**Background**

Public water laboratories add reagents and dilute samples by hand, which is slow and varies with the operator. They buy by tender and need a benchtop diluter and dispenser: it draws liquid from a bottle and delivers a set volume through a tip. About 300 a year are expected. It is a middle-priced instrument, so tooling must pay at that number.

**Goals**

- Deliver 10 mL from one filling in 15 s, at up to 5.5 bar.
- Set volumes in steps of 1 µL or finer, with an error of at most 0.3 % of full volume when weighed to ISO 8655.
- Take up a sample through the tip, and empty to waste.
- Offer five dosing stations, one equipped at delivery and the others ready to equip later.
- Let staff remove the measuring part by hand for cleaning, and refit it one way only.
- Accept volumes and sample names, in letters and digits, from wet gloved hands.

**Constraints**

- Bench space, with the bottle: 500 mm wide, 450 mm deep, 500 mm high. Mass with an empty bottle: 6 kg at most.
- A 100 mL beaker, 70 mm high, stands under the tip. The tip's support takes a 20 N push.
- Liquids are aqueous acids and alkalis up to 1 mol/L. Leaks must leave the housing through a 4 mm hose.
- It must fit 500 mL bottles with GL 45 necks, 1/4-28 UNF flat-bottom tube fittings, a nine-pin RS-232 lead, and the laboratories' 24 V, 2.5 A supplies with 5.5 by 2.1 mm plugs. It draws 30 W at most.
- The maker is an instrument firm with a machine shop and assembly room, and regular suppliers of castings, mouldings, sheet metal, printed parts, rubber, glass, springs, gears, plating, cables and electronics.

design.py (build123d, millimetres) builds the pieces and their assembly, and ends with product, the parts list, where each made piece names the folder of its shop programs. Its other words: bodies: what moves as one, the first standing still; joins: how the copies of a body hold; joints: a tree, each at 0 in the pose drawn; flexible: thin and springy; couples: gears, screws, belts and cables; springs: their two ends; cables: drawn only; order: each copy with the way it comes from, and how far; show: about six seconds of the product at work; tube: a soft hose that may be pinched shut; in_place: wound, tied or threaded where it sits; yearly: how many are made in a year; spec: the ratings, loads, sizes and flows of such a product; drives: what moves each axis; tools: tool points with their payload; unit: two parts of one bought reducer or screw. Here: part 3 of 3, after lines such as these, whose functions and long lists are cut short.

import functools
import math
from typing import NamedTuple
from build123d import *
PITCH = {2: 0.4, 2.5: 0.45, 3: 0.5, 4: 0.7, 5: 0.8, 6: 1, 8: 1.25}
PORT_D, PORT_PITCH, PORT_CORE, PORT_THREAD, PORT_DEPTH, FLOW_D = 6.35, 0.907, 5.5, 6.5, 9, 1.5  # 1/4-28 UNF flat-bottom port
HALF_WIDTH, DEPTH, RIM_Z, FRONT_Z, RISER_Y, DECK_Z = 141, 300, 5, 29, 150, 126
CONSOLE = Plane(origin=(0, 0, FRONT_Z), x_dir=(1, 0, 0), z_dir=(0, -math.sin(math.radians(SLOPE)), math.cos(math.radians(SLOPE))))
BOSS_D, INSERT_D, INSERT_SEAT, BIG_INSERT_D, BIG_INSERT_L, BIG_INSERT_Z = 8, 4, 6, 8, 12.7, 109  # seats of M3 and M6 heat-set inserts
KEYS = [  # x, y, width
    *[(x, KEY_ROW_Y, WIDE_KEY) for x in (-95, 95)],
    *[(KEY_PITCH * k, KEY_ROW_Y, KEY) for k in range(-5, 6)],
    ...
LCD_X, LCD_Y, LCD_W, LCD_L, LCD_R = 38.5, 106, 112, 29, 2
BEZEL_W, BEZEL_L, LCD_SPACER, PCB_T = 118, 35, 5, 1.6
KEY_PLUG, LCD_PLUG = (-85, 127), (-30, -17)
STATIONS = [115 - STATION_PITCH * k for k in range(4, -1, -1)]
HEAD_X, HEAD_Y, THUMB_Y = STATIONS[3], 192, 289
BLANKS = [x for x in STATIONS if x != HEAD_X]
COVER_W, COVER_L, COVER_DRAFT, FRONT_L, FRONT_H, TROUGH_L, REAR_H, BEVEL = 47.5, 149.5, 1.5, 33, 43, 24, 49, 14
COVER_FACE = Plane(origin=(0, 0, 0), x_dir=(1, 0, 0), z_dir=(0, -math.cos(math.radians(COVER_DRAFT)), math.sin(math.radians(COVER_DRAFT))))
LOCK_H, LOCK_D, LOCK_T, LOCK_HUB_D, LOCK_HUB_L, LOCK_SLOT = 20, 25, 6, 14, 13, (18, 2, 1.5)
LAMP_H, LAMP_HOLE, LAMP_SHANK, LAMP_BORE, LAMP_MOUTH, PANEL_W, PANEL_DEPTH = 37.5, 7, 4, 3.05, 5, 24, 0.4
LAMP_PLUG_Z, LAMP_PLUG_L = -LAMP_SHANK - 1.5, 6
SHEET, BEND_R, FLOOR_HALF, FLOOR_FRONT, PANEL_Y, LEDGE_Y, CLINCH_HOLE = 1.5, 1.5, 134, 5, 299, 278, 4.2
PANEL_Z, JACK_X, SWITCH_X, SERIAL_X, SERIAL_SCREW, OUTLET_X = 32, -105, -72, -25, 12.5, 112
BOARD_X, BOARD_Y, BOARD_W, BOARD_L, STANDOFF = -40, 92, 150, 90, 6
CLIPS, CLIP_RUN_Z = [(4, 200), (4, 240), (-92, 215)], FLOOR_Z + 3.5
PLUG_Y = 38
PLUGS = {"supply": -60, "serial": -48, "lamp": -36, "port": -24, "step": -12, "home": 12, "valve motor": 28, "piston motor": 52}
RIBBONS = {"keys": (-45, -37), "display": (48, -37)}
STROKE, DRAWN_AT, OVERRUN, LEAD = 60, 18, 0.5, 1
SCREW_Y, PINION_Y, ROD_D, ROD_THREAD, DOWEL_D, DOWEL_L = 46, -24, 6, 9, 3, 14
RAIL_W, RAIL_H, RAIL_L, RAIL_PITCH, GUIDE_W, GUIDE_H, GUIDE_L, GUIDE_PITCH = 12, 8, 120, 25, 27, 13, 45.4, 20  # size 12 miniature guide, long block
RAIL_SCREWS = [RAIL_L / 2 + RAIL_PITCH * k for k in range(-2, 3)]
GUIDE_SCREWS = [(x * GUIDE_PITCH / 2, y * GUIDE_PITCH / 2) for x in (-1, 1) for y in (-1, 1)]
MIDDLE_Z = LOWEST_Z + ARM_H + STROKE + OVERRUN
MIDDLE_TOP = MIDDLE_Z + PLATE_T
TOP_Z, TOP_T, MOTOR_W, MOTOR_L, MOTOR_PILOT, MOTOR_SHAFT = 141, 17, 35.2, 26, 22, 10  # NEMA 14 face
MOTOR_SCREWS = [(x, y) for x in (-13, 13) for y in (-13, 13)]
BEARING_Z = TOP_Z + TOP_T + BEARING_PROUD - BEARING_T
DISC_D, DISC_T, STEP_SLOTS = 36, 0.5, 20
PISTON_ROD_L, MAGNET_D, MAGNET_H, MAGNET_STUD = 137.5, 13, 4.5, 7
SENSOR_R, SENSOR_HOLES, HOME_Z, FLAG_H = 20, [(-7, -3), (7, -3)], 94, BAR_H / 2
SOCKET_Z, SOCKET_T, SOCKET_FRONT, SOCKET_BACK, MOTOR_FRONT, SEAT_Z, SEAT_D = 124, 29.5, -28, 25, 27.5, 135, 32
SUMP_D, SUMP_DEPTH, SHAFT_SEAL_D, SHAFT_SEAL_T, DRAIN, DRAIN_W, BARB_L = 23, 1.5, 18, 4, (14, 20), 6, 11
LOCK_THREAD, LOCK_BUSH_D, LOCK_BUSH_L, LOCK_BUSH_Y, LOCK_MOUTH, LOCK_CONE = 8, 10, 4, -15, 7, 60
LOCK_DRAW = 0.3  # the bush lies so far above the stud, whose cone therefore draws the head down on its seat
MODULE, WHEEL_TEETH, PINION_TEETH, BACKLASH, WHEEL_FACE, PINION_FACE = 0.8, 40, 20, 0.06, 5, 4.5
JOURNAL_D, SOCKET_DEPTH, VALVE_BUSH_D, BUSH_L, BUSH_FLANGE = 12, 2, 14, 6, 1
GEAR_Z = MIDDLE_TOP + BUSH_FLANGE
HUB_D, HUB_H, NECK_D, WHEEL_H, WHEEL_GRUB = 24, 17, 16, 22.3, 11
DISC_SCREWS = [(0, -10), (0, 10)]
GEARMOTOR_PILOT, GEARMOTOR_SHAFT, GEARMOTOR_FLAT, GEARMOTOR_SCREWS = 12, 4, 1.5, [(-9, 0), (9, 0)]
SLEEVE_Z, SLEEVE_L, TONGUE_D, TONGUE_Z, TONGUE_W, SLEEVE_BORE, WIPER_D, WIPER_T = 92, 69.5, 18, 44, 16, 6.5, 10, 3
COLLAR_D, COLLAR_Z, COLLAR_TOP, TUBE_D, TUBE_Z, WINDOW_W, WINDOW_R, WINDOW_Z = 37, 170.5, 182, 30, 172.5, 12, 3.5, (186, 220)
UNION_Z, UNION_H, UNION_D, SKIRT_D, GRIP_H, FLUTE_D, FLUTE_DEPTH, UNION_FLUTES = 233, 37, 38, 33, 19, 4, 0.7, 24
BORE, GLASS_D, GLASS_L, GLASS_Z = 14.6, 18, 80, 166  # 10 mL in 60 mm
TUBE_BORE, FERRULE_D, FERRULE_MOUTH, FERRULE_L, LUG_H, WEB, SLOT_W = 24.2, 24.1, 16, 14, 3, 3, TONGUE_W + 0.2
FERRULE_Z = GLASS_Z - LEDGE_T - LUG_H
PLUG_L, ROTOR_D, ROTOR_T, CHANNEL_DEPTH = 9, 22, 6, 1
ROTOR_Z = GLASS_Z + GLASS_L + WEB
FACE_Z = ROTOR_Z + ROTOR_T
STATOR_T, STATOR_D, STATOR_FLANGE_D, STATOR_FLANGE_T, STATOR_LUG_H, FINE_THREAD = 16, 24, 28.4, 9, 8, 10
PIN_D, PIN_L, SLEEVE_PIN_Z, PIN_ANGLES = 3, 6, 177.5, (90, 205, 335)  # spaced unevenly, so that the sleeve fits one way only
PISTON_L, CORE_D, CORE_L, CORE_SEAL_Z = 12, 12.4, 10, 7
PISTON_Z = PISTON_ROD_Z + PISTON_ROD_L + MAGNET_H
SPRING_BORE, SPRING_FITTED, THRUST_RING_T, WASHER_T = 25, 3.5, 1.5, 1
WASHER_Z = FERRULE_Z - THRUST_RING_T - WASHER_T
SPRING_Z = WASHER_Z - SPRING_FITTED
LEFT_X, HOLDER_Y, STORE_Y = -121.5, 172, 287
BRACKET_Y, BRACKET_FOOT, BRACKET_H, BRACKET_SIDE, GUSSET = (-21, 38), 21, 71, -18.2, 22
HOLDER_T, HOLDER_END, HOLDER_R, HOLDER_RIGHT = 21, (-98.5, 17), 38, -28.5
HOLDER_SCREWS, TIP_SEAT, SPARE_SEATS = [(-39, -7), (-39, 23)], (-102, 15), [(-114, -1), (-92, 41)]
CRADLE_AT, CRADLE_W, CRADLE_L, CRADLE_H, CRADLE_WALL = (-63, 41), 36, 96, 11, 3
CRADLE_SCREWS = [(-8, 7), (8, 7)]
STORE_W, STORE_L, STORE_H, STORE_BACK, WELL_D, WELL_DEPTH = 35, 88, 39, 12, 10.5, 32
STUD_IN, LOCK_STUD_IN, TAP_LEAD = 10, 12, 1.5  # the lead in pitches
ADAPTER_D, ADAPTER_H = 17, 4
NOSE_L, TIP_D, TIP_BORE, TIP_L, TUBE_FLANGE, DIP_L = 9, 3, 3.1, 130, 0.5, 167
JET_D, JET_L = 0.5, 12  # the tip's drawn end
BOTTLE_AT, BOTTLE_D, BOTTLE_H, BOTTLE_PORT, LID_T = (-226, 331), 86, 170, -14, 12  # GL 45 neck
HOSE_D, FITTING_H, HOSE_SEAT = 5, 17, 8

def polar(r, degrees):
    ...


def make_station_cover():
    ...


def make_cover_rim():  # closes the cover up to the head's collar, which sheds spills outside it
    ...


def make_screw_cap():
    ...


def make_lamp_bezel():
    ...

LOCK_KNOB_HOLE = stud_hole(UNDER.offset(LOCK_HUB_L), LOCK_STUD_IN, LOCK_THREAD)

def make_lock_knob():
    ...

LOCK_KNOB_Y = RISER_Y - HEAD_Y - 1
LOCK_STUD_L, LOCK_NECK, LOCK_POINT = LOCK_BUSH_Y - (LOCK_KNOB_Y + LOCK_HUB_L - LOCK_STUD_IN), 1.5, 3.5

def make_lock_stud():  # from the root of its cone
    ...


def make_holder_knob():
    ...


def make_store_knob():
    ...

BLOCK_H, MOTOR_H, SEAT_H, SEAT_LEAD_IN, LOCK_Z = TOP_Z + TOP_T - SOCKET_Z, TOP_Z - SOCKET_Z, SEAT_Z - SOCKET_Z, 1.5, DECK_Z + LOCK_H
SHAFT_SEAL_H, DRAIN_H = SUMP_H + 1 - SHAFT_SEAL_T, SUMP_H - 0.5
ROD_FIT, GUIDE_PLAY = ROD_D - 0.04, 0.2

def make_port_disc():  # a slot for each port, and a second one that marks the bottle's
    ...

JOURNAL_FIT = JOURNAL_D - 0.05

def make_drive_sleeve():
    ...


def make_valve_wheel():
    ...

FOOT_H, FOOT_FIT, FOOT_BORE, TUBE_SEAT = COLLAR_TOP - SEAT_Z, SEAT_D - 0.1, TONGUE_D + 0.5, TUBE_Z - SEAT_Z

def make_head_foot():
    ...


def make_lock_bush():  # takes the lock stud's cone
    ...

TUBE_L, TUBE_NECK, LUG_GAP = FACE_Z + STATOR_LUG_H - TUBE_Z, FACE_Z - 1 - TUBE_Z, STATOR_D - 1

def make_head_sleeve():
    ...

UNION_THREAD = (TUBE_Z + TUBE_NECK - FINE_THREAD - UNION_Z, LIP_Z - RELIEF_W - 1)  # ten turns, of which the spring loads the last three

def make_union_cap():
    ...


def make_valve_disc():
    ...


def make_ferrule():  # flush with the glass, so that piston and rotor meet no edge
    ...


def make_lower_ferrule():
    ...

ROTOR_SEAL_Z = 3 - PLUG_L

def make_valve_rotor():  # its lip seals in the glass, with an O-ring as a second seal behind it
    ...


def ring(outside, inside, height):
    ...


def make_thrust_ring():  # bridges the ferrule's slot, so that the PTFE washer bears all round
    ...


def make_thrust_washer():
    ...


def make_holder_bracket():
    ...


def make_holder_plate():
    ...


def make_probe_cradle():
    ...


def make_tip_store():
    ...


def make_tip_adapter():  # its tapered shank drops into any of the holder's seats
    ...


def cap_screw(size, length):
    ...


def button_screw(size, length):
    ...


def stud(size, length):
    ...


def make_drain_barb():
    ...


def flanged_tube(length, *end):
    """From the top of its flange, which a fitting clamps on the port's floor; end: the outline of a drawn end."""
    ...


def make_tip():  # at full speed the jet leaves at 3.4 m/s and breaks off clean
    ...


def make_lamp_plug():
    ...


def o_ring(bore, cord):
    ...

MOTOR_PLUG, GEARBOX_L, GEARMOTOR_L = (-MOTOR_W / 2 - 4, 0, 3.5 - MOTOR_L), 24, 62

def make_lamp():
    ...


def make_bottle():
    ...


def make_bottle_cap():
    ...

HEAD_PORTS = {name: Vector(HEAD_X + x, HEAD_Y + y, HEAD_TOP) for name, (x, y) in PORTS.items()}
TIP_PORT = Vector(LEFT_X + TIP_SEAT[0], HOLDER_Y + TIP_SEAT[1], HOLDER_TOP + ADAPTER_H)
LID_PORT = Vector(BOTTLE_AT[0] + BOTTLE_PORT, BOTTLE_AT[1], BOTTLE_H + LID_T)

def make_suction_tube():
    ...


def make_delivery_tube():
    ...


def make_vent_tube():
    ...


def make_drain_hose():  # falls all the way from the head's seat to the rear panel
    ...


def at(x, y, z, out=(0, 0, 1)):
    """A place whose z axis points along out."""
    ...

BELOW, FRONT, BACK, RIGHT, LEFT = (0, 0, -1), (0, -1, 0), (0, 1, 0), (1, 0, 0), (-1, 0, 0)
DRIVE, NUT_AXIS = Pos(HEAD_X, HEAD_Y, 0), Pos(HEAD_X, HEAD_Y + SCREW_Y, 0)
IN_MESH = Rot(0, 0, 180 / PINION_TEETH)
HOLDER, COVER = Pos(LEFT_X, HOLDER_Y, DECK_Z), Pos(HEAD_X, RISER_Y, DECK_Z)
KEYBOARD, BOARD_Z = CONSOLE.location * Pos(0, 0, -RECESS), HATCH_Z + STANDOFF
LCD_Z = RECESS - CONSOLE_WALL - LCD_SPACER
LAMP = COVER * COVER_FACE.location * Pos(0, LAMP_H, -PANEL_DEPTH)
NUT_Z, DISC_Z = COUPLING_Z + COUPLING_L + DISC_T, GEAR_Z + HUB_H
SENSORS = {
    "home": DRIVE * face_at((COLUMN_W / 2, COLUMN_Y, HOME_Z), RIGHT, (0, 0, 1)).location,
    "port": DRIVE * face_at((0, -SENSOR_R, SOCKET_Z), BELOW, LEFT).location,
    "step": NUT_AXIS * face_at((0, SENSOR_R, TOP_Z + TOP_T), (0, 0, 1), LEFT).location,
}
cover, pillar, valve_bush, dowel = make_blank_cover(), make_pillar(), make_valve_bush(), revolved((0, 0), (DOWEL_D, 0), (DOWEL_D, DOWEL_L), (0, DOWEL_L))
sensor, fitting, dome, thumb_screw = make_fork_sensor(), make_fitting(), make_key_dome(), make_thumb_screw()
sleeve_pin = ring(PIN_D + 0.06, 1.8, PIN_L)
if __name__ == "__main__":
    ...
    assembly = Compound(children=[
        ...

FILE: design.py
        DRIVE * Pos(0, 0, SOCKET_Z + SHAFT_SEAL_H) * ring(SHAFT_SEAL_D + 0.2, JOURNAL_FIT - 0.2, SHAFT_SEAL_T),  # Shaft seal-1
        DRIVE * at(*DRAIN, SOCKET_Z, BELOW) * make_drain_barb(),  # Drain barb-1
        Location() * make_drain_hose(),  # Drain hose-1
        *[DRIVE * place * valve_bush for place in (at(0, 0, MIDDLE_TOP), at(0, 0, SOCKET_Z, BELOW))],  # Valve bush
        DRIVE * Pos(0, 0, SLEEVE_Z) * make_drive_sleeve(),  # Drive sleeve-1
        DRIVE * Pos(0, 0, SLEEVE_Z + SLEEVE_L - WIPER_T) * ring(WIPER_D + 0.2, ROD_FIT - 0.2, WIPER_T),  # Rod wiper-1
        DRIVE * Pos(0, 0, GEAR_Z) * make_valve_wheel(),  # Valve wheel-1
        DRIVE * at(JOURNAL_D / 2 - SOCKET_DEPTH + 8, 0, GEAR_Z + WHEEL_GRUB, RIGHT) * stud(3, 8),  # Wheel set screw-1
        DRIVE * Pos(0, 0, DISC_Z) * make_port_disc(),  # Port disc-1
        *[DRIVE * Pos(x, y, DISC_Z + DISC_T) * cap_screw(2, 5) for x, y in DISC_SCREWS],  # Disc screw

        *[Pos(x, RISER_Y, DECK_Z) * cover for x in BLANKS],  # Blank cover
        COVER * make_station_cover(),  # Station cover-1
        DRIVE * Pos(0, 0, DECK_Z + FRONT_H) * make_cover_rim(),  # Cover rim-1
        *[Pos(x, THUMB_Y, DECK_Z + REAR_H) * thumb_screw for x in STATIONS],  # Thumb screw
        NUT_AXIS * Pos(0, 0, DECK_Z + REAR_H) * make_screw_cap(),  # Screw cap-1
        LAMP * make_lamp_bezel(),  # Lamp bezel-1
        LAMP * Pos(0, 0, -LAMP_SHANK - 1) * make_lamp(),  # Lamp-1
        LAMP * Pos(0, 0, LAMP_PLUG_Z) * make_lamp_plug(),  # Lamp plug-1
        DRIVE * at(0, LOCK_KNOB_Y, LOCK_Z, FRONT) * make_lock_knob(),  # Lock knob-1
        DRIVE * at(0, LOCK_BUSH_Y, LOCK_Z, FRONT) * make_lock_stud(),  # Lock stud-1

        DRIVE * Pos(0, 0, SEAT_Z) * make_head_foot(),  # Head foot-1
        DRIVE * at(0, LOCK_BUSH_Y, LOCK_Z + LOCK_DRAW, FRONT) * make_lock_bush(),  # Lock bush-1
        DRIVE * Pos(0, 0, SPRING_Z) * ring(SPRING_BORE - 0.5, FOOT_BORE + 1, SPRING_FITTED),  # Valve spring-1
        DRIVE * Pos(0, 0, WASHER_Z) * make_thrust_washer(),  # Thrust washer-1
        DRIVE * Pos(0, 0, WASHER_Z + WASHER_T) * make_thrust_ring(),  # Thrust ring-1
        DRIVE * Pos(0, 0, FERRULE_Z) * make_lower_ferrule(),  # Lower ferrule-1
        DRIVE * at(0, 0, ROTOR_Z + LUG_H, BELOW) * make_ferrule(),  # Ferrule-1
        DRIVE * Pos(0, 0, GLASS_Z) * ring(GLASS_D, BORE, GLASS_L),  # Barrel-1
        DRIVE * Pos(0, 0, ROTOR_Z) * make_valve_rotor(),  # Valve rotor-1
        DRIVE * Pos(0, 0, ROTOR_Z + ROTOR_SEAL_Z) * o_ring(12, 1.5),  # Rotor seal-1
        DRIVE * Pos(0, 0, TUBE_Z) * make_head_sleeve(),  # Head sleeve-1
        *[DRIVE * Rot(0, 0, a) * at(COLLAR_D / 2 - 0.2, 0, SLEEVE_PIN_Z, LEFT) * sleeve_pin for a in PIN_ANGLES],  # Sleeve pin
        DRIVE * Pos(0, 0, FACE_Z) * make_valve_disc(),  # Valve disc-1
        DRIVE * Pos(0, 0, UNION_Z) * make_union_cap(),  # Union cap-1
        *[Pos(port) * fitting for port in (*HEAD_PORTS.values(), TIP_PORT, LID_PORT)],  # Fitting
        Location() * make_suction_tube(),  # Suction tube-1
        Location() * make_delivery_tube(),  # Delivery tube-1
        Location() * make_vent_tube(),  # Vent tube-1

        HOLDER * make_holder_bracket(),  # Holder bracket-1
        HOLDER * Pos(0, 0, BRACKET_FOOT) * make_holder_knob(),  # Holder knob-1
        HOLDER * Pos(0, 0, BRACKET_FOOT + STUD_IN) * stud(6, 45),  # Holder stud-1
        HOLDER * Pos(0, 0, BRACKET_H) * make_holder_plate(),  # Holder plate-1
        *[HOLDER * Pos(x, y, BRACKET_H + HOLDER_T - 10) * cap_screw(6, 25) for x, y in HOLDER_SCREWS],  # Holder screw
        HOLDER * Pos(*CRADLE_AT, BRACKET_H + HOLDER_T) * make_probe_cradle(),  # Probe cradle-1
        *[HOLDER * Pos(*CRADLE_AT, BRACKET_H + HOLDER_T + CRADLE_WALL) * Pos(x, y) * button_screw(4, 12) for x, y in CRADLE_SCREWS],  # Cradle screw
        Pos(TIP_PORT) * Pos(0, 0, -ADAPTER_H) * make_tip_adapter(),  # Tip adapter-1
        Pos(TIP_PORT) * Pos(0, 0, -PORT_DEPTH) * make_tip(),  # Tip-1
        Pos(LEFT_X, STORE_Y, DECK_Z) * make_tip_store(),  # Tip store-1
        Pos(LEFT_X, STORE_Y, DECK_Z + STORE_H) * make_store_knob(),  # Store knob-1
        Pos(LEFT_X, STORE_Y, DECK_Z + STORE_H + STUD_IN) * stud(6, 60),  # Store stud-1
        Pos(*BOTTLE_AT, 0) * make_bottle(),  # Bottle-1
        Pos(*BOTTLE_AT, BOTTLE_H) * make_bottle_cap(),  # Bottle cap-1
        Pos(LID_PORT) * Pos(0, 0, -PORT_DEPTH) * flanged_tube(DIP_L),  # Dip tube-1
    ])


# ---------------------------------------------------------------- product

def made(name, material, finish, **more):
    return {name: {"folder": name.lower().replace(" ", "_"), "material": material, "finish": finish, **more}}


def thread(male, d, pitch, z0, z1, x=0, y=0):
    return {"male": male, "d": d, "pitch": pitch, "from": [x, y, z0], "to": [x, y, z1]}


def copies(name, last, first=1):
    return [f"{name}-{k}" for k in range(first, last + 1)]


def put(names, way=(0, 0, 1), travel=30):
    return {"put": [names] if isinstance(names, str) else names, "from": list(way), "travel": travel}


def group(name, first, *steps):
    return {"group": name, "steps": [{"put": [first]}, *steps]}


def cable(d, finish, *points):
    """A cable on the frame through points, each with its direction."""
    return {"d": d, "finish": finish, "through": [["frame", list(point), list(way)] for point, way in points]}


def from_plug(name, rise=20, across=0):
    """A lead's start: up out of its plug on the main board, and over toward the back."""
    x, y, z = BOARD_X + PLUGS[name] + across, BOARD_Y + PLUG_Y, BOARD_Z + PCB_T
    return [((x, y, z), ABOVE), ((x, y, z + rise - 14), ABOVE), ((x, y + 14, z + rise), BACK)]


def through_clips(x, *clips):
    return [((x, y + along, CLIP_RUN_Z), BACK) for _, y in clips for along in (-6, 6)]


def ribbon(name, cores, end, *fold):
    """A flat cable, by its two outer cores; its fold, as (y, z, direction), lets the hatch come out."""
    x, y, z = BOARD_X + RIBBONS[name][0], BOARD_Y + RIBBONS[name][1], BOARD_Z + PCB_T
    way = [(y, z, ABOVE), (y, z + 8.5, ABOVE), (y + 4.5, z + 13, BACK), *fold]
    return [cable(1, "grey plastic", *[((x + edge, y, z), along) for y, z, along in way], ((end * Pos(edge, 0)).position, OUT))
            for edge in (-1.27 * (cores - 2) / 2, 1.27 * (cores - 2) / 2)]


def sensor_plug(name, x=0, y=-9):
    return (SENSORS[name] * Pos(x, y, 6)).position


def lamp_wire(side, finish):
    lead, apart = (LAMP * Pos(side * 1.25, 0, LAMP_PLUG_Z - LAMP_PLUG_L)).position, side * 0.6
    return cable(1, finish, *from_plug("lamp", 36, side), ((-50, 157 + apart, 60 - apart), RIGHT), ((10, 157 + apart, 60), RIGHT), ((38, 157 + apart, 90), ABOVE),
                 ((48, 160 + apart, 113), (1, 0, 1)), ((HEAD_X - 10, 161.3 + apart, 126), ABOVE), ((HEAD_X - 10, 161.3 + apart, 152), ABOVE),
                 ((HEAD_X - 10, 167.5, lead.Z - apart), BACK), (((HEAD_X - 10 + lead.X) / 2, 172.5 + apart, lead.Z - apart), RIGHT), ((lead.X, 167.5, lead.Z), FRONT), (lead, FRONT))


GREY, LIGHT, WHITE, DARK, RED = "#c2c6c9 plastic", "#c6c9c6 plastic", "#eceeee plastic", "#464b54 plastic", "#d5202c plastic"
ALUMINIUM, STAINLESS, ACETAL = "aluminium 6061-T6", "stainless steel 303", "acetal (POM)"
A2 = {"material": "stainless steel 304", "finish": "stainless steel"}  # fasteners of the drive; those that turn or travel have a locking patch
SPRING_STEEL = {"material": "stainless spring steel 301", "finish": "stainless steel"}
PISTON_MOTOR = "hybrid stepper motor NEMA 14, 1.8 deg, 0.1 N m at 0.8 A, 5 ohm, hollow shaft 10 x 7"
VALVE_MOTOR = "stepper motor NEMA 8, 0.04 N m at 0.6 A, 10 ohm, with 19:1 planetary gearbox"
BALL_SCREW = "miniature ball screw 6 x 1, class C5, 130 long, end tapped M3, with preloaded flanged nut"
GUIDE = "miniature ball rail guide, size 12, long block, preloaded, rail 120 long and tapped from below"
BEARING = "double-row angular contact ball bearing 3802-2RS, 15 x 24 x 7"
ABOVE, OUT, IN = (0, 0, 1), tuple(CONSOLE.z_dir), tuple(-CONSOLE.z_dir)
AXIS_POINT, IN_BARREL = [HEAD_X, HEAD_Y, SEAT_Z], [HEAD_X, HEAD_Y, ROTOR_Z - PLUG_L - 5]

product = {
    "name": "Bench diluter and dispenser",
    "yearly": 300,
    "pieces": {
        **made("Chassis", "galvanised steel DX51D", "zinc steel"),
        **made("Hatch", "galvanised steel DX51D", "zinc steel"),
        **made("Housing", "ABS", GREY),
        **made("Main board", "FR4", "green plastic"),
        **made("Key circuit", "FR4", "green plastic"),
        **made("Spacer foil", "PET", "white plastic"),
        **made("Key foil", "PC", "#b9c6cf plastic"),
        **made("Display pane", "acrylic", "clear"),
        **made("Blank cover", "ABS", LIGHT),
        **made("Station cover", "ABS", LIGHT),
        **made("Cover rim", "ABS", LIGHT),
        **made("Screw cap", "ABS", LIGHT),
        **made("Lamp bezel", "ABS", DARK),
        **made("Lock knob", "ABS", "#38465a plastic", threads=[thread(False, LOCK_THREAD, PITCH[LOCK_THREAD], -LOCK_HUB_L, LOCK_KNOB_HOLE[0].depth - LOCK_HUB_L)]),
        **made("Lock stud", STAINLESS, "stainless steel", threads=[thread(True, LOCK_THREAD, PITCH[LOCK_THREAD], LOCK_NECK, LOCK_STUD_L)]),
        **made("Lock bush", STAINLESS, "stainless steel"),
        **made("Holder knob", "ABS", DARK, threads=[thread(False, 6, 1, 0, STUD_IN + TAP_LEAD)]),
        **made("Store knob", "ABS", DARK, threads=[thread(False, 6, 1, 0, STUD_IN + TAP_LEAD)]),
        **made("Foot plate", ALUMINIUM, "aluminium"),
        **made("Middle plate", ALUMINIUM, "aluminium"),
        **made("Column", ALUMINIUM, "aluminium"),
        **made("Top block", ALUMINIUM, "aluminium", threads=[{"male": False, "d": LOCK_THREAD, "pitch": PITCH[LOCK_THREAD],
                                                              "from": [0, SOCKET_FRONT, LOCK_Z - SOCKET_Z], "to": [0, -SEAT_D / 2, LOCK_Z - SOCKET_Z]}]),
        **made("Carriage", ALUMINIUM, "aluminium"),
        **made("Pillar", ALUMINIUM, "aluminium"),
        **made("Piston rod", STAINLESS, "stainless steel"),
        **made("Home flag", "stainless steel 304", "stainless steel"),
        **made("Retainer", "stainless steel 304", "stainless steel"),
        **made("Coupling", STAINLESS, "stainless steel"),
        **made("Step disc", "stainless steel 304", "stainless steel"),
        **made("Port disc", "stainless steel 304", "stainless steel"),
        **made("Drive sleeve", STAINLESS, "stainless steel"),
        **made("Valve wheel", ACETAL, WHITE),
        **made("Valve pinion", "brass C360", "brass"),
        **made("Head foot", "PPSU", "#dfe2e2 plastic"),
        **made("Head sleeve", "PPSU", "#d8382e plastic", threads=[thread(True, TUBE_D, 1, TUBE_NECK - FINE_THREAD, TUBE_NECK)]),
        **made("Union cap", "PPSU", WHITE, threads=[thread(False, TUBE_D, 1, *UNION_THREAD)]),
        **made("Valve disc", "PPSU", WHITE),
        **made("Valve rotor", "PTFE", WHITE),
        **made("Ferrule", STAINLESS, "stainless steel"),
        **made("Lower ferrule", STAINLESS, "stainless steel"),
        **made("Piston", "PTFE", "white plastic"),
        **made("Piston core", "stainless steel 430", "stainless steel"),
        **made("Thrust washer", "PTFE", WHITE),
        **made("Sump liner", "PP", WHITE),
        **made("Thrust ring", "stainless steel 304", "stainless steel"),
        **made("Holder bracket", "PP", LIGHT),
        **made("Holder plate", "PP", LIGHT),
        **made("Probe cradle", "PP", "#9fa4a6 plastic"),
        **made("Tip store", "PP", LIGHT),
        **made("Tip adapter", "PP", "#aab0b0 plastic"),

        "Foot": {"bought": "FOOT 20x5"},
        "Clinch nut M3": {"bought": "CLINCH M3"},
        "Clinch nut M4": {"bought": "CLINCH M4"},
        "Clinch nut M6": {"bought": "CLINCH M6"},
        "Standoff": {"bought": "STANDOFF M3x6"},
        "Insert M3": {"bought": "INSERT M3x5"},
        "Insert M6": {"bought": "heat-set insert M6 x 12.7, 8.7 over the knurl, for an 8.0 hole", "material": "brass", "finish": "brass", "grams": 3,
                      "threads": [thread(False, 6, 1, 0, -BIG_INSERT_L)]},
        "Board screw": {"bought": "ISO7380 M3x6"},
        "Hatch screw": {"bought": "ISO7380 M3x6"},
        "Serial screw": {"bought": "ISO7380 M3x6"},
        "Housing screw": {"bought": "ISO7380 M3x6"},
        "Drive screw": {"bought": "ISO7380 M4x8"},
        "Cradle screw": {"bought": "ISO7380 M4x12", "finish": "blackened steel"},
        "Display screw": {"bought": "ISO10642 M2.5x12"},
        "Carriage screw": {"bought": "ISO10642 M3x30", **A2},
        "Column foot screw": {"bought": "ISO10642 M4x16", **A2},
        "Valve motor screw": {"bought": "ISO4762 M2x8", **A2},
        "Disc screw": {"bought": "ISO4762 M2x5", **A2},
        "Sensor screw": {"bought": "ISO4762 M2.5x6", **A2},
        "Flag screw": {"bought": "ISO4762 M2.5x6", **A2},
        "Nut screw": {"bought": "ISO4762 M3x8", **A2},
        "Piston rod screw": {"bought": "ISO10642 M3x16", **A2},
        "Guide screw": {"bought": "ISO4762 M3x25", **A2},
        "Motor screw": {"bought": "ISO4762 M3x22", **A2},
        "Socket screw": {"bought": "ISO4762 M3x40", **A2},
        "Rail screw": {"bought": "ISO4762 M4x12", **A2},
        "Top block screw": {"bought": "ISO4762 M4x20", **A2},
        "Holder screw": {"bought": "ISO4762 M6x25", "finish": "blackened steel"},
        "Coupling set screw": {"bought": "ISO4026 M2.5x3", **A2},
        "Wheel set screw": {"bought": "ISO4026 M3x8", **A2},
        "Pinion set screw": {"bought": "ISO4026 M2.5x4", **A2},
        "Column dowel": {"bought": "ISO2338 3x14", **A2},
        "Head key": {"bought": "ISO2338 3x14", **A2},
        "Holder stud": {"bought": "ROD M6x45", **A2},
        "Store stud": {"bought": "ROD M6x60", **A2},
        "Display nut": {"bought": "ISO4032 M2.5"},
        "Socket nut": {"bought": "ISO4035 M8x1"},
        "Sleeve pin": {"bought": "slotted spring pin ISO 8752 3 x 6", **SPRING_STEEL, "grams": 0.2},
        "Valve spring": {"bought": "crest-to-crest wave spring with shim ends, 17-7 PH, for bore 25 and shaft 19, free length 6.6, 110 N at 3.5", **SPRING_STEEL, "grams": 2.5},
        "Guide rail": {"bought": GUIDE, "finish": "stainless steel", "grams": 78, "threads": [thread(False, 4, 0.7, 0, RAIL_H, y=y) for y in RAIL_SCREWS]},
        "Guide block": {"bought": GUIDE, "finish": "stainless steel", "grams": 54, "threads": [thread(False, 3, 0.5, GUIDE_H, GUIDE_H - 3.5, x, y) for x, y in GUIDE_SCREWS]},
        "Lead screw": {"bought": BALL_SCREW, "finish": "stainless steel", "grams": 25, "threads": [thread(False, 3, 0.5, 0, ROD_THREAD)]},
        "Drive nut": {"bought": BALL_SCREW, "finish": "stainless steel", "grams": 18},
        "Rod magnet": {"bought": "neodymium pot magnet 13 x 4.5 with M3 stud, 60 N", "finish": "nickel", "grams": 5, "threads": [thread(True, 3, 0.5, 0, -MAGNET_STUD)]},
        "Shaft seal": {"bought": "rotary shaft seal 12 x 18 x 4", "material": "rubber FKM", "finish": "black rubber", "grams": 1},
        "Drain barb": {"bought": "hose barb M5 for 4 mm hose", "material": "PP", "finish": WHITE, "grams": 0.4, "threads": [thread(True, 5, 0.8, 0, -5)]},
        "Drain outlet": {"bought": "bulkhead connector M8 x 1 for 4 mm hose", "material": "PP", "finish": WHITE, "grams": 1, "threads": [thread(True, 8, 1, 0, -8)]},
        "Drain hose": {"bought": "silicone hose 6 x 4, 155 long", "material": "silicone", "finish": "white rubber", "grams": 3, "tube": 6},
        "Valve bush": {"bought": "wrapped PTFE-lined bronze flanged bush ISO 3547, 12 x 14 x 7", "material": "phosphor bronze", "finish": "bronze", "grams": 3},
        "Cable clip": {"bought": "self-adhesive cable clip, 16 x 5", "material": "PA6", "finish": WHITE, "grams": 1},
        "Lamp plug": {"bought": "two-pole socket for LED legs, 2.5 mm pitch", "material": "PA6", "finish": "black plastic", "grams": 0.2},
        "Bearing outer ring": {"bought": BEARING, "finish": "stainless steel", "grams": 5},
        "Bearing inner ring": {"bought": BEARING, "finish": "stainless steel", "grams": 6},
        "Piston seal": {"bought": "ORING 10x1.5", "material": "rubber FKM"},
        "Rotor seal": {"bought": "ORING 12x1.5", "material": "rubber FKM"},
        "Supply socket": {"bought": "JACK 5.5x2.1"},
        "Power switch": {"bought": "SWITCH rocker"},
        "Lamp": {"bought": "LED 3", "finish": "#c9d2c9 plastic"},
        "Circlip": {"bought": "circlip DIN 471 15 x 1", "material": "spring steel", "finish": "blackened steel", "grams": 0.7, "flexible": True},
        "Rod wiper": {"bought": "rod wiper 6 x 10 x 3", "material": "rubber NBR", "finish": "black rubber", "grams": 0.2},
        "Display spacer": {"bought": "threaded hexagon spacer M2.5 x 5", "material": "brass", "finish": "brass", "grams": 0.7, "threads": [thread(False, 2.5, 0.45, 0, LCD_SPACER)]},

        "Thumb screw": {"bought": "thumb screw M4 x 60 with a knurled plastic head", "material": "steel", "finish": DARK, "grams": 9, "threads": [thread(True, 4, 0.7, -45, -60)]},
        "Serial socket": {"bought": "D-sub socket, 9 poles, with M3 nuts", "finish": "zinc steel", "grams": 8,
                          "threads": [thread(False, 3, 0.5, 0, -4, x) for x in (-SERIAL_SCREW, SERIAL_SCREW)]},
        "Display": {"bought": "character LCD module, 2 x 20, 5 V 0.2 W", "finish": "#3c484e plastic", "grams": 75},
        "Key dome": {"bought": "snap dome 10 mm with a centre pip, 2.5 N, 0.4 travel", "material": "stainless spring steel 301", "finish": "stainless steel", "grams": 0.06},
        "Fork sensor": {"bought": "slotted optical sensor, 3 mm gap, 5 V 0.1 W", "finish": "black plastic", "grams": 2},
        "Piston motor": {"bought": PISTON_MOTOR, "finish": "black paint", "grams": 115, "threads": [thread(False, 3, 0.5, 0, -4.5, x, y) for x, y in MOTOR_SCREWS]},
        "Piston motor rotor": {"bought": PISTON_MOTOR, "finish": "stainless steel", "grams": 11},
        "Valve motor": {"bought": VALVE_MOTOR, "finish": "black paint", "grams": 130, "threads": [thread(False, 2, 0.4, 0, -4.5, x, y) for x, y in GEARMOTOR_SCREWS]},
        "Valve motor shaft": {"bought": VALVE_MOTOR, "finish": "stainless steel", "grams": 3},
        "Barrel": {"bought": "precision-bore borosilicate tube 18 x 14.6 x 80", "material": "glass", "finish": "clear", "grams": 16},
        "Fitting": {"bought": "tube fitting 1/4-28 UNF, push-in for 5 mm tube", "material": "PP", "finish": WHITE, "grams": 1, "threads": [thread(True, PORT_D, PORT_PITCH, 1, -5)]},
        "Suction tube": {"bought": "PTFE tube 5 x 2, red, 560 long", "material": "PTFE", "finish": RED, "grams": 20, "tube": HOSE_D},
        "Delivery tube": {"bought": "PTFE tube 5 x 2, red, 465 long", "material": "PTFE", "finish": RED, "grams": 17, "tube": HOSE_D},
        "Vent tube": {"bought": "PTFE tube 5 x 2, red, 225 long, heat-set loop", "material": "PTFE", "finish": RED, "grams": 8, "tube": HOSE_D},
        "Tip": {"bought": "flanged FEP dispensing tip 3 x 1.5, 130 long, drawn to a bore of 0.5", "material": "PTFE", "finish": "clear", "grams": 1.5},
        "Dip tube": {"bought": "flanged PTFE tube 3 x 1.5, 167 long", "material": "PTFE", "finish": WHITE, "grams": 2},
        "Bottle": {"bought": "laboratory bottle 500 mL, amber, GL 45", "material": "glass", "finish": "#4a2412 plastic", "grams": 310, "threads": [thread(True, 45, 4, BOTTLE_H - 17, BOTTLE_H)]},
        "Bottle cap": {"bought": "vented GL 45 cap with a 1/4-28 port", "material": "PP", "finish": "#b4bab8 plastic", "grams": 32,
                       "threads": [thread(False, 45, 4, 0, -17), thread(False, PORT_D, PORT_PITCH, LID_T, LID_T - PORT_THREAD, BOTTLE_PORT)]},
    },
    "bodies": {
        "frame": [],
        "carriage": ["Carriage-1", "Guide block-1", *copies("Guide screw", 4), "Lead screw-1", "Carriage screw-1", "Piston rod-1", "Piston rod screw-1",
                     "Home flag-1", *copies("Flag screw", 2), "Rod magnet-1", "Piston-1", "Piston core-1", "Piston seal-1"],
        "nut": ["Piston motor rotor-1", "Bearing inner ring-1", "Coupling-1", "Circlip-1", *copies("Coupling set screw", 2), "Step disc-1", "Drive nut-1", *copies("Nut screw", 2)],
        "valve": ["Drive sleeve-1", "Rod wiper-1", "Valve wheel-1", "Wheel set screw-1", "Port disc-1", *copies("Disc screw", 2), "Lower ferrule-1", "Ferrule-1", "Barrel-1",
                  "Valve rotor-1", "Rotor seal-1", "Thrust ring-1"],
        "pinion": ["Valve motor shaft-1", "Valve pinion-1", "Pinion set screw-1"],
    },
    "joins": [
        *[[copy, "Chassis-1", "glue"] for copy in (*copies("Foot", 4), *copies("Cable clip", 3))],
        *[[copy, "Chassis-1", "press"] for copy in (*copies("Clinch nut M3", 4), *copies("Clinch nut M4", 5), "Clinch nut M6-1")],
        *[[copy, "Hatch-1", "press"] for copy in copies("Standoff", 6)],
        ["Power switch-1", "Chassis-1", "snap"],
        *[[copy, "Housing-1", "press"] for copy in (*copies("Insert M3", 4), "Insert M6-1")],  # knurled and set hot
        ["Key circuit-1", "Housing-1", "glue"], ["Spacer foil-1", "Key circuit-1", "glue"], ["Key foil-1", "Spacer foil-1", "glue"],
        ["Display pane-1", "Spacer foil-1", "glue"],
        ["Valve bush-1", "Middle plate-1", "press"], ["Column dowel-1", "Column-1", "press"],
        *[[copy, "Top block-1", "press"] for copy in ("Valve bush-2", "Sump liner-1", "Shaft seal-1", "Head key-1")],
        ["Shaft seal-1", "Sump liner-1", "press"],  # the seal's rubber closes the liner's inner edge
        ["Drain hose-1", "Drain barb-1", "press"], ["Drain hose-1", "Drain outlet-1", "press"],
        *[[copy, "Head foot-1", "press"] for copy in copies("Sleeve pin", 3)],  # sprung from 3.4 across
        ["Lock bush-1", "Head foot-1", "press"],
        ["Piston-1", "Piston core-1", "snap"],  # pushed on warm, then through a sizing die that closes the skirt behind the barbs
        ["Piston core-1", "Rod magnet-1", "magnet"],  # filling asks 40 N of the magnet at most
        ["Bearing inner ring-1", "Coupling-1", "press"], ["Circlip-1", "Coupling-1", "snap"],
        ["Rod wiper-1", "Drive sleeve-1", "press"],
        *[[copy, "Barrel-1", "glue"] for copy in ("Lower ferrule-1", "Ferrule-1")],  # with their slots in line
        *[[f"{name} stud-1", f"{name} knob-1", "glue"] for name in ("Lock", "Holder", "Store")],
        *[[copy, "Station cover-1", "glue"] for copy in ("Cover rim-1", "Screw cap-1", "Lamp bezel-1")], ["Lamp-1", "Lamp bezel-1", "glue"],
        ["Lamp plug-1", "Lamp-1", "press"],  # its contacts spring on the legs
        ["Tip adapter-1", "Holder plate-1", "rests"],
        # each tube is held by its fitting's toothed collet and sealed by a ring in it
        ["Suction tube-1", "Fitting-1", "press"], ["Suction tube-1", "Fitting-5", "press"],
        ["Delivery tube-1", "Fitting-2", "press"], ["Delivery tube-1", "Fitting-4", "press"], ["Vent tube-1", "Fitting-3", "press"],
    ],
    "joints": [
        {"name": "piston", "type": "slide", "on": "frame", "moves": "carriage", "at": AXIS_POINT, "axis": [0, 0, 1], "range": [-DRAWN_AT, STROKE - DRAWN_AT]},
        {"name": "nut", "type": "hinge", "on": "frame", "moves": "nut", "at": [HEAD_X, HEAD_Y + SCREW_Y, BEARING_Z], "axis": [0, 0, 1]},
        # 0: bottle, 120: tip, -120: vent, which draws air or empties into the drain; shut midway
        {"name": "valve", "type": "hinge", "on": "frame", "moves": "valve", "at": AXIS_POINT, "axis": [0, 0, 1], "range": [-120, 120]},
        {"name": "pinion", "type": "hinge", "on": "frame", "moves": "pinion", "at": [HEAD_X, HEAD_Y + PINION_Y, GEAR_Z], "axis": [0, 0, 1]},
    ],
    "couples": [
        {"follows": "nut", "drive": "piston", "ratio": -360 / LEAD, "between": ["Drive nut-1", "Lead screw-1"], "unit": True},
        {"follows": "pinion", "drive": "valve", "ratio": -WHEEL_TEETH / PINION_TEETH, "between": ["Valve pinion-1", "Valve wheel-1"]},
    ],
    "drives": [
        # chopped at 0.4 A the motor gives 0.04 N m at 240 rpm and 0.05 at a creep; less 0.013 for nut and bearing, on a 1 mm lead at 90%, that is 150 and 210 N; 48,000 quarter steps a stroke
        {"joint": "piston", "by": ["Piston motor-1", "Piston motor rotor-1"], "rated": 150, "peak": 210, "speed": 4},
        # 0.032 N m (0.022 at 950 rpm) through 19:1 and 2:1 at 75%; valve face, thrust washer, piston and seals ask 0.3 N m
        {"joint": "valve", "by": ["Valve motor-1", "Valve motor shaft-1"], "rated": 0.6, "peak": 0.9, "speed": 150},
    ],
    "tools": [{"on": "Piston-1", "at": [HEAD_X, HEAD_Y, PISTON_Z + PISTON_L], "payload_kg": 12}],  # no weight, but 5.5 bar (92 N) and the seals' drag
    "springs": [{"copy": "Valve spring-1", "from": ["frame", [HEAD_X, HEAD_Y, SPRING_Z]], "to": ["frame", [HEAD_X, HEAD_Y, SPRING_Z + SPRING_FITTED]]}],
    # Rails: 24 V 2.5 A from the external supply through socket, power switch (which also stops both drives), 2 A fuse and reverse diode;
    #        5 V 0.5 A from converter U2, for controller, display, sensors and lamp.
    # Piston motor, 0.4 A in 5 ohm: driver A2 (A4988), plug J8, four-core lead. Valve motor, 0.6 A in 10 ohm: driver A1 (A4988), plug J7, four-core lead.
    #        The windings need 2 and 6 V, which leaves the choppers the rest of the rail for speed; both motors together take about 9 W.
    # Port, step and home sensors: inputs PB5, PB4 and PB3, plugs J4, J5 and J6, three-core leads. Lamp: transistor Q1, plug J3, two wires.
    # Keyboard, on whose stop key the controller disables both drivers: J9, 20-way ribbon. Display: J10, 16-way ribbon. Serial socket: U3, plug J2, three-core lead.
    # J2 and J3 are JST PH, the other leads' plugs JST XH: plugs that fit each other's sockets have the same pin-out.
    "cables": [
        cable(1.6, "red plastic", ((JACK_X + 1.5, PANEL_Y - 13, PANEL_Z), FRONT), ((JACK_X + 15, 270, PANEL_Z), RIGHT), ((SWITCH_X - 3.5, PANEL_Y - 17.1, PANEL_Z), BACK)),
        cable(1.6, "red plastic", *from_plug("supply", 24, -1.25), *through_clips(-94, CLIPS[2]), ((SWITCH_X + 3.5, PANEL_Y - 17.1, PANEL_Z), BACK)),
        cable(1.6, "black plastic", *from_plug("supply", 18, 1.25), *through_clips(-97, CLIPS[2]), ((JACK_X - 1.5, PANEL_Y - 13, PANEL_Z), BACK)),
        cable(3, "grey plastic", *from_plug("serial", 24), *through_clips(-88, CLIPS[2]), ((-57, 252, 20), (1, 0.7, 0.3)), ((SERIAL_X, PANEL_Y - SHEET - 10, PANEL_Z), BACK)),
        cable(4, "black plastic", *from_plug("piston motor", 20), *through_clips(7, *CLIPS[:2]), ((7, 262, 26), ABOVE), ((12, HEAD_Y + SCREW_Y, 98), ABOVE),
              ((32, HEAD_Y + SCREW_Y, TOP_Z + MOTOR_PLUG[2]), RIGHT), ((NUT_AXIS * Pos(0, 0, TOP_Z) * Pos(MOTOR_PLUG)).position, RIGHT)),
        cable(3.5, "black plastic", *from_plug("valve motor", 32), *[((x, HEAD_Y + PINION_Y, MIDDLE_Z + 5 - GEARMOTOR_L), RIGHT) for x in (12, HEAD_X - 14)]),
        cable(2.5, "grey plastic", *from_plug("home", 16), ((-16, 170, 13), (1, 1.5, -0.3)), *through_clips(-1.5, *CLIPS[:2]),
              ((-1.5, 262, CLIP_RUN_Z), BACK), ((20, 284, CLIP_RUN_Z), RIGHT), ((65, 284, CLIP_RUN_Z), RIGHT),
              ((HEAD_X + 19, 284, 32), ABOVE), ((HEAD_X + 19, 284, HOME_Z - 11), ABOVE), (sensor_plug("home"), FRONT)),
        cable(2.5, "grey plastic", *from_plug("step", 24), ((-25, 160, 32), RIGHT), ((1, 177, 19), (0.2, 1, -0.8)), *through_clips(2, *CLIPS[:2]),
              ((2, 256, CLIP_RUN_Z), BACK), ((22, 275, CLIP_RUN_Z), RIGHT), ((HEAD_X - 17.5, 275, 40), ABOVE),
              ((HEAD_X - 17.5, 275, 155), ABOVE), ((HEAD_X - 8.5, 275, 164), RIGHT), (sensor_plug("step"), FRONT)),
        cable(2.5, "grey plastic", *from_plug("port", 30), ((-40, 164.5, 66), RIGHT), ((10, 164.5, 66), RIGHT), ((36, 164.5, 90), ABOVE), ((46, 164.5, 111), (1, 0, 1)),
              (sensor_plug("port", 3, -7.5), RIGHT)),
        lamp_wire(-1, "red plastic"), lamp_wire(1, "black plastic"),
        *ribbon("keys", 20, KEYBOARD * Pos(*KEY_PLUG), (112, 24, BACK), (116, 28, ABOVE), (112, 32, FRONT), (90, 32, FRONT), (86, 36, ABOVE), (90, 40, BACK), (119, 40, BACK)),
        *ribbon("display", 16, KEYBOARD * Pos(LCD_X + LCD_PLUG[0], LCD_Y + LCD_PLUG[1], LCD_Z - PCB_T - 4),
                (116, 23, BACK), (120, 27, ABOVE), (116, 31, FRONT), (95, 30.5, FRONT)),
    ],
    "order": [
        {"put": ["Chassis-1"]},
        put([*copies("Clinch nut M4", 5), "Clinch nut M6-1"], BELOW, 10),
        put(copies("Clinch nut M3", 4), ABOVE, 10), put(copies("Cable clip", 3), ABOVE, 10), put(copies("Foot", 4), BELOW, 10),
        put(["Supply socket-1", "Power switch-1", "Drain outlet-1"], BACK), put(copies("Socket nut", 2), FRONT, 20),
        put("Serial socket-1", FRONT, 15), put(copies("Serial screw", 2), BACK, 10),
        group("carriage", "Carriage-1",
              put("Piston rod-1"), put("Piston rod screw-1", BELOW), put("Home flag-1", RIGHT), put(copies("Flag screw", 2), RIGHT)),
        group("column", "Column-1",
              put("Column dowel-1"), put(["Guide rail-1", "Guide block-1"], FRONT), put(copies("Rail screw", 5), BACK),
              put("@carriage", FRONT), put(copies("Guide screw", 4), FRONT), put("Fork sensor-1", RIGHT), put(copies("Sensor screw", 2), RIGHT)),
        group("valve motor", "Middle plate-1",
              put("Valve bush-1"), put(["Valve motor-1", "Valve motor shaft-1"], BELOW), put(copies("Valve motor screw", 2)),
              put("Valve pinion-1"), put("Pinion set screw-1", IN_MESH.x_axis.direction), put(copies("Pillar", 3))),
        group("wheel", "Valve wheel-1", put("Port disc-1"), put(copies("Disc screw", 2))),
        group("spindle", "Coupling-1", put("Retainer-1", BELOW), put(["Bearing outer ring-1", "Bearing inner ring-1"], BELOW), put("Circlip-1", BELOW)),
        group("drive", "Top block-1",
              put("Valve bush-2", BELOW), put("Sump liner-1"), put("Drain barb-1", BELOW), put(["Shaft seal-1", "Head key-1"]),
              put("Drive sleeve-1", ABOVE, 70), put("@wheel", BELOW, 40), put("Wheel set screw-1", RIGHT), put("Rod wiper-1"),
              put("Fork sensor-2", FRONT), put(copies("Sensor screw", 4, 3), BELOW), put("@valve motor", BELOW, 40), put(copies("Socket screw", 3), BELOW, 50),
              put("@spindle"), put(["Piston motor-1", "Piston motor rotor-1"], BELOW), put(copies("Motor screw", 4)),
              put("Coupling set screw-1", LEFT), put("Coupling set screw-2", RIGHT),
              put("@column", BELOW, 160), put(copies("Top block screw", 2)),
              put("Step disc-1"), put(["Lead screw-1", "Drive nut-1"], ABOVE, 120), put(copies("Nut screw", 2)), put("Carriage screw-1", BELOW, 40),
              put("Fork sensor-3", BACK), put(copies("Sensor screw", 6, 5)), put("Rod magnet-1"),
              put("Foot plate-1", BELOW), put(copies("Column foot screw", 2), BELOW)),
        put("@drive", ABOVE, 130), put(copies("Drive screw", 4), BELOW), {"put": ["Drain hose-1"], "in_place": "threaded"},
        group("keyboard", "Key circuit-1",  # laid up on a register jig, and tried key by key before it is bonded to the housing
              put("Spacer foil-1", OUT), put(copies("Key dome", len(KEYS)), OUT), put("Key foil-1", OUT), put("Display pane-1", IN)),
        group("console", "Housing-1",
              put([*copies("Insert M3", 4), "Insert M6-1"], BELOW, 15),
              put(copies("Display screw", 4), OUT), put(copies("Display spacer", 4), IN, 15), put("Display-1", IN, 25), put(copies("Display nut", 4), IN, 10),
              put("@keyboard", OUT)),
        put("@console", ABOVE, 210), put(copies("Housing screw", 4), BELOW),
        group("electronics", "Hatch-1", put(copies("Standoff", 6), BELOW, 10), put("Main board-1"), put(copies("Board screw", 6))),
        put("@electronics", BELOW), put(copies("Hatch screw", 4), BELOW),  # the leads and ribbons are plugged in on the way
        group("station cover", "Station cover-1", put(["Cover rim-1", "Screw cap-1"]), put("Lamp bezel-1", COVER_FACE.z_dir), put("Lamp-1", -COVER_FACE.z_dir, 10),
              put("Lamp plug-1", -COVER_FACE.z_dir, 6)),
        put("@station cover", ABOVE, 90), put(copies("Blank cover", 4), ABOVE, 60), put(copies("Thumb screw", 5), ABOVE, 70),
        group("piston", "Piston core-1", put("Piston seal-1"), put("Piston-1")),
        group("rotor", "Valve rotor-1", put("Rotor seal-1", BELOW)),
        group("barrel", "Barrel-1", put("Lower ferrule-1", BELOW), put("Ferrule-1"), put("@piston", ABOVE, 80), put("@rotor")),
        group("head", "Head foot-1",
              put("Lock bush-1", FRONT, 10), put("Valve spring-1", ABOVE, 50), put("Thrust washer-1"), put("Thrust ring-1"), put("Head sleeve-1", ABOVE, 20),
              *[put(pin, (*polar(1, a), 0), 10) for pin, a in zip(copies("Sleeve pin", 3), PIN_ANGLES)],
              put("@barrel", ABOVE, 110), put("Valve disc-1"), put("Union cap-1", ABOVE, 50), put(copies("Fitting", 3))),
        put("@head", ABOVE, 70),
        group("lock", "Lock knob-1", put("Lock stud-1", BACK)), put("@lock", FRONT, 40),
        put("Tip store-1", ABOVE, 50),
        group("store knob", "Store knob-1", put("Store stud-1", BELOW)), put("@store knob", ABOVE, 60),
        put("Holder bracket-1", ABOVE, 60),
        group("holder knob", "Holder knob-1", put("Holder stud-1", BELOW)), put("@holder knob", ABOVE, 50),
        put("Holder plate-1"), put(copies("Holder screw", 2), ABOVE, 40), put("Probe cradle-1"), put(copies("Cradle screw", 2)),
        group("tip", "Tip adapter-1", put("Tip-1", ABOVE, 145), put("Fitting-4")), put("@tip", ABOVE, 145),
        group("bottle cap", "Bottle cap-1", put("Dip tube-1", ABOVE, 180), put("Fitting-5")),
        group("supply", "Bottle-1", put("@bottle cap", ABOVE, 170), put("Suction tube-1")),
        put("@supply"), put("Delivery tube-1"), put("Vent tube-1", ABOVE, 150),
    ],
    "show": [
        {"move": {"piston": -DRAWN_AT}, "seconds": 1},
        {"move": {"valve": 120}, "seconds": 0.8},
        {"move": {"piston": STROKE - DRAWN_AT}, "seconds": 2.2},
        {"move": {"valve": 0}, "seconds": 0.8},
        {"move": {"piston": 0}, "seconds": 1.4},
    ],
    "spec": {
        "grams": 4800,
        "volts": 24, "watts": 30,
        "loads": [{"in": "Barrel-1", "bar": 5.5}],
        "flows": [{"of": "water", "bar": 0.5, "in": [LID_PORT.X, LID_PORT.Y, 8], "out": IN_BARREL, "open": {"valve": 0}, "shut": {"valve": 60}, "bore": 1},
                  {"of": "water", "bar": 5.5, "in": IN_BARREL, "out": [TIP_PORT.X, TIP_PORT.Y, TIP_PORT.Z - PORT_DEPTH - TIP_L + 2], "open": {"valve": 120}, "shut": {"valve": 60}, "bore": JET_D}],
        "work": [{"drive": "piston", "by": "motor", "out": "piston", "travel": STROKE, "newtons": 120, "rated": 150}],
    },
}
